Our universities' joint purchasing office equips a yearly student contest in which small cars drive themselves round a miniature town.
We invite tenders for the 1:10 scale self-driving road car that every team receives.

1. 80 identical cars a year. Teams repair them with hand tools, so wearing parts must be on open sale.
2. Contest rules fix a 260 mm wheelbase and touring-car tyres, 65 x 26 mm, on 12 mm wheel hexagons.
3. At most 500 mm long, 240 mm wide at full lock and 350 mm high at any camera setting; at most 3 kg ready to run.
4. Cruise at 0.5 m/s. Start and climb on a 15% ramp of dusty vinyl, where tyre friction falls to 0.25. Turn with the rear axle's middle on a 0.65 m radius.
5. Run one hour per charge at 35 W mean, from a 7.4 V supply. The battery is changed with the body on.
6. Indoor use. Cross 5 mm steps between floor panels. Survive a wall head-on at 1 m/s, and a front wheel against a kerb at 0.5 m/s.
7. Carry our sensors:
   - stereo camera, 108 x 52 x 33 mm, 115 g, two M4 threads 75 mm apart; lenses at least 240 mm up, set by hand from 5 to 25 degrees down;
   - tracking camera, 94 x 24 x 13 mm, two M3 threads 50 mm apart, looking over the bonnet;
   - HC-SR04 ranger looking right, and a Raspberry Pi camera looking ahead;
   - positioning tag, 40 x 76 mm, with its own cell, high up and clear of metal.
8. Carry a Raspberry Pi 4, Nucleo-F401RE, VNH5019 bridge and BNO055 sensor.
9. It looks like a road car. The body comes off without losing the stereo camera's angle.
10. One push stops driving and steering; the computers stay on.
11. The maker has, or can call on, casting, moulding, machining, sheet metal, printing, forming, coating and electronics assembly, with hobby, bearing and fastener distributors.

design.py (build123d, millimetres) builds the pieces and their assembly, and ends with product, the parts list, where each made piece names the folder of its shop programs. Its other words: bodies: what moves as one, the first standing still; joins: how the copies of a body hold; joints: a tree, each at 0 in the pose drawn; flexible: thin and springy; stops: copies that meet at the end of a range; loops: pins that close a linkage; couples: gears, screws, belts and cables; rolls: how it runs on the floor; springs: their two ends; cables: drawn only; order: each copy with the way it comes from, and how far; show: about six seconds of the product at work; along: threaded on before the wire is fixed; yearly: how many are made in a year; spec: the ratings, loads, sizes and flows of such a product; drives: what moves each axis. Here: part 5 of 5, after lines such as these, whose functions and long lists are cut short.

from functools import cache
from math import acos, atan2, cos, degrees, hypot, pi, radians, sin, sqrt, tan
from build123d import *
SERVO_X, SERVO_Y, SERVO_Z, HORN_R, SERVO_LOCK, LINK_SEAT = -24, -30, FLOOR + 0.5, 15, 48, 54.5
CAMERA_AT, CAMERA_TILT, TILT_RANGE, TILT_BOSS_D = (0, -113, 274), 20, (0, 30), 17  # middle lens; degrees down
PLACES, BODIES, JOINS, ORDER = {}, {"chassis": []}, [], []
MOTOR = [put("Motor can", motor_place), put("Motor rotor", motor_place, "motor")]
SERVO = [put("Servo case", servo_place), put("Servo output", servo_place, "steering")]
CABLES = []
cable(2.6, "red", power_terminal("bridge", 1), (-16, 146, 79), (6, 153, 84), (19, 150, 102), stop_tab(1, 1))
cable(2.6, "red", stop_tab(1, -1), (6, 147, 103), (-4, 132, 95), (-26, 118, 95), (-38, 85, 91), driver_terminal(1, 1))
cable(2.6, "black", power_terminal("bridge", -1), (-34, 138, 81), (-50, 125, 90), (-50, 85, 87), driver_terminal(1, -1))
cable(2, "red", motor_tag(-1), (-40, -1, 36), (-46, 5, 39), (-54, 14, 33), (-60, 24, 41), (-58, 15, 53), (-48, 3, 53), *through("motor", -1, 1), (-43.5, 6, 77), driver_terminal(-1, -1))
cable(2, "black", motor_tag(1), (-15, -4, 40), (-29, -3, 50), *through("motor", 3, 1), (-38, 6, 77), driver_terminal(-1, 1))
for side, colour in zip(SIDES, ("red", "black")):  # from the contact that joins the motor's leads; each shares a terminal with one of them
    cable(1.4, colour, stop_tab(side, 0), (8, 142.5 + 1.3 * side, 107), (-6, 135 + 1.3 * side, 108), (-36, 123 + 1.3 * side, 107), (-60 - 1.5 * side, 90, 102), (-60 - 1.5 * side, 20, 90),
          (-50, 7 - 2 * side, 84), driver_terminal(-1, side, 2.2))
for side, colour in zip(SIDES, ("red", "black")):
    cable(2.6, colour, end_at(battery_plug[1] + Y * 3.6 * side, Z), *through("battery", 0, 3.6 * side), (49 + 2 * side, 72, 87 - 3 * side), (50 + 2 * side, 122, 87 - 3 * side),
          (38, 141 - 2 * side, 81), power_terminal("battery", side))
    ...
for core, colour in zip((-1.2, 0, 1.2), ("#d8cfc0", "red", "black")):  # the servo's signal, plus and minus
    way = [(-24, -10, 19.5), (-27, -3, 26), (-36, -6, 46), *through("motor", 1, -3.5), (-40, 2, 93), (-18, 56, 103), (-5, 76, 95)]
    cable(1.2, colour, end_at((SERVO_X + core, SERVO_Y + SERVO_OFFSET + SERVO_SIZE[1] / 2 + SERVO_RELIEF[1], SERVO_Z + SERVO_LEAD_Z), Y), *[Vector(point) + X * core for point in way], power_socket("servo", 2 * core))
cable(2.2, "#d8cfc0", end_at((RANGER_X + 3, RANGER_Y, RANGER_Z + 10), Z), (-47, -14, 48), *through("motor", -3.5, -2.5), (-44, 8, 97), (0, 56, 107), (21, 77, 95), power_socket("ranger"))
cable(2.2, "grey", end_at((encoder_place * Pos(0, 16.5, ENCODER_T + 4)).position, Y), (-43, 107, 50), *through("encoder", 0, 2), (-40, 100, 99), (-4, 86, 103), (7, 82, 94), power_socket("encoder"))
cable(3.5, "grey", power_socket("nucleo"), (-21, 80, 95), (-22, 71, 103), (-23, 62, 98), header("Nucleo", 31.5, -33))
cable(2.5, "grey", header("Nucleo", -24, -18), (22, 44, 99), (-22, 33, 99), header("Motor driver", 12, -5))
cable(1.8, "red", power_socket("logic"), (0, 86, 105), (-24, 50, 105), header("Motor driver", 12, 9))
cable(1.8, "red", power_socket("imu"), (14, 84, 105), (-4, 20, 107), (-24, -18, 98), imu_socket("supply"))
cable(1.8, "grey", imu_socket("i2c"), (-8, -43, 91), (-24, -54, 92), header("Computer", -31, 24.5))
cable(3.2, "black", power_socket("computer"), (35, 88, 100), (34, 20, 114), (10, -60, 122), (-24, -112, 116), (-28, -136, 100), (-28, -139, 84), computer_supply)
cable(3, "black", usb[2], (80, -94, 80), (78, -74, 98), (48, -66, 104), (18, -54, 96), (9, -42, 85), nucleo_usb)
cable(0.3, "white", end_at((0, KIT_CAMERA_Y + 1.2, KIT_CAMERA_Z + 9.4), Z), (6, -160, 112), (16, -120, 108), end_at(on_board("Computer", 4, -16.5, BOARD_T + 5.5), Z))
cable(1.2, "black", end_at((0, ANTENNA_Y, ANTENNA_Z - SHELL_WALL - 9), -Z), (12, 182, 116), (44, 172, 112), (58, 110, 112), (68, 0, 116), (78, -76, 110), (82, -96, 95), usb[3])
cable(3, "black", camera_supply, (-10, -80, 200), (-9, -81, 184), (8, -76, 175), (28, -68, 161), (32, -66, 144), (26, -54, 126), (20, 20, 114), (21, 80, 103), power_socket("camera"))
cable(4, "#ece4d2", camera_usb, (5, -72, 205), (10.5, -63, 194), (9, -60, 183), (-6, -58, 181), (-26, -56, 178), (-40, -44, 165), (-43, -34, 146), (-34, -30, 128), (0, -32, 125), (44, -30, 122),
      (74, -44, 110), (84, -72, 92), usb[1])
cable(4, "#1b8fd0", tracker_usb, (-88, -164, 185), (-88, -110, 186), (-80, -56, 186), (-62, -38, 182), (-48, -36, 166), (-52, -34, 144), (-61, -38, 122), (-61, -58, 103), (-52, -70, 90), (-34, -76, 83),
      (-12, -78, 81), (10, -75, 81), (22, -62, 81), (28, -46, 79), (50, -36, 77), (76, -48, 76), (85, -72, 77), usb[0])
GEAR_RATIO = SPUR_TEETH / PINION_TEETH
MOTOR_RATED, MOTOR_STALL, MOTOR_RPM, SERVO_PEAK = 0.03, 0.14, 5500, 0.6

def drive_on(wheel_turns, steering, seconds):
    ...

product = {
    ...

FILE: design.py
    "drives": [
        {"joint": "drive", "by": MOTOR, "rated": round(MOTOR_RATED * GEAR_RATIO, 2), "peak": round(MOTOR_STALL * GEAR_RATIO, 2), "speed": round(6 * MOTOR_RPM / GEAR_RATIO)},
        {"joint": "steering", "by": SERVO, "rated": SERVO_PEAK / 2, "peak": SERVO_PEAK, "speed": 350},
    ],
    "order": ORDER,
    # Rails: the pack gives 7.4 V through its XT60 plug, a 20 A fuse and the main switch, to the bridge (12 A) and the converter; the converter gives 5 V, 8 A.
    # The 5 V leaves the power board only through resettable fuses: 5 A to the computer, 2.6 A to the top camera, 1.5 A to the servo, 0.5 A to all the thin leads.
    # The pack is bare cells, balanced on its charger. The Nucleo reads its voltage and warns; at 6.3 V the converter shuts off, and the bridge's logic with it.
    # Stop button: one contact lies in the bridge's 7.4 V lead, another in the servo's 5 V; the computers stay on.
    # Its third contact closes after these have opened, and joins the motor's leads, so that the motor brakes itself.
    # Motor: VNH5019 bridge, red and black leads, 12 A stalled; the bridge also brakes it, and its current sense lets the Nucleo end a stall.
    # Servo (1 A), encoder and ranger: 5 V and their signals from the power board, which passes the signals to the Nucleo by one eight-core cable.
    # Bridge logic: 5 V from the power board; direction, PWM and current sense from the Nucleo.
    # Computer: 5 V, 3 A by USB-C. It reads the inertial sensor by I2C, the kit camera by the flat cable, the Nucleo by the black USB cable,
    # the top camera by the white one (5 V, 1.5 A by its own lead), the lower camera by the blue one, and the antenna by the coaxial lead.
    # The tag in the roof box has its own cell and button, and is charged through the notch in the box's back.
    "cables": CABLES,
    "show": [
        drive_on(1, 0, 1.5), drive_on(1, SERVO_LOCK, 0.7), drive_on(1, -SERVO_LOCK, 1.2), drive_on(1, 0, 0.6), drive_on(2, 0, 1.5),
        {"move": {"camera tilt": -CAMERA_TILT}, "seconds": 0.5}, {"move": {"camera tilt": 0}, "seconds": 0.5},
    ],
    "spec": {
        "grams": 2450,
        "size": [450, 200, 298], "volts": 7.4, "watts": 35, "run_hours": 1,
        "work": [{"drive": "steering", "by": "motor", "out": "front left knuckle", "travel": 46, "newtons": 100, "rated": 1000 * SERVO_PEAK}],
    },
}
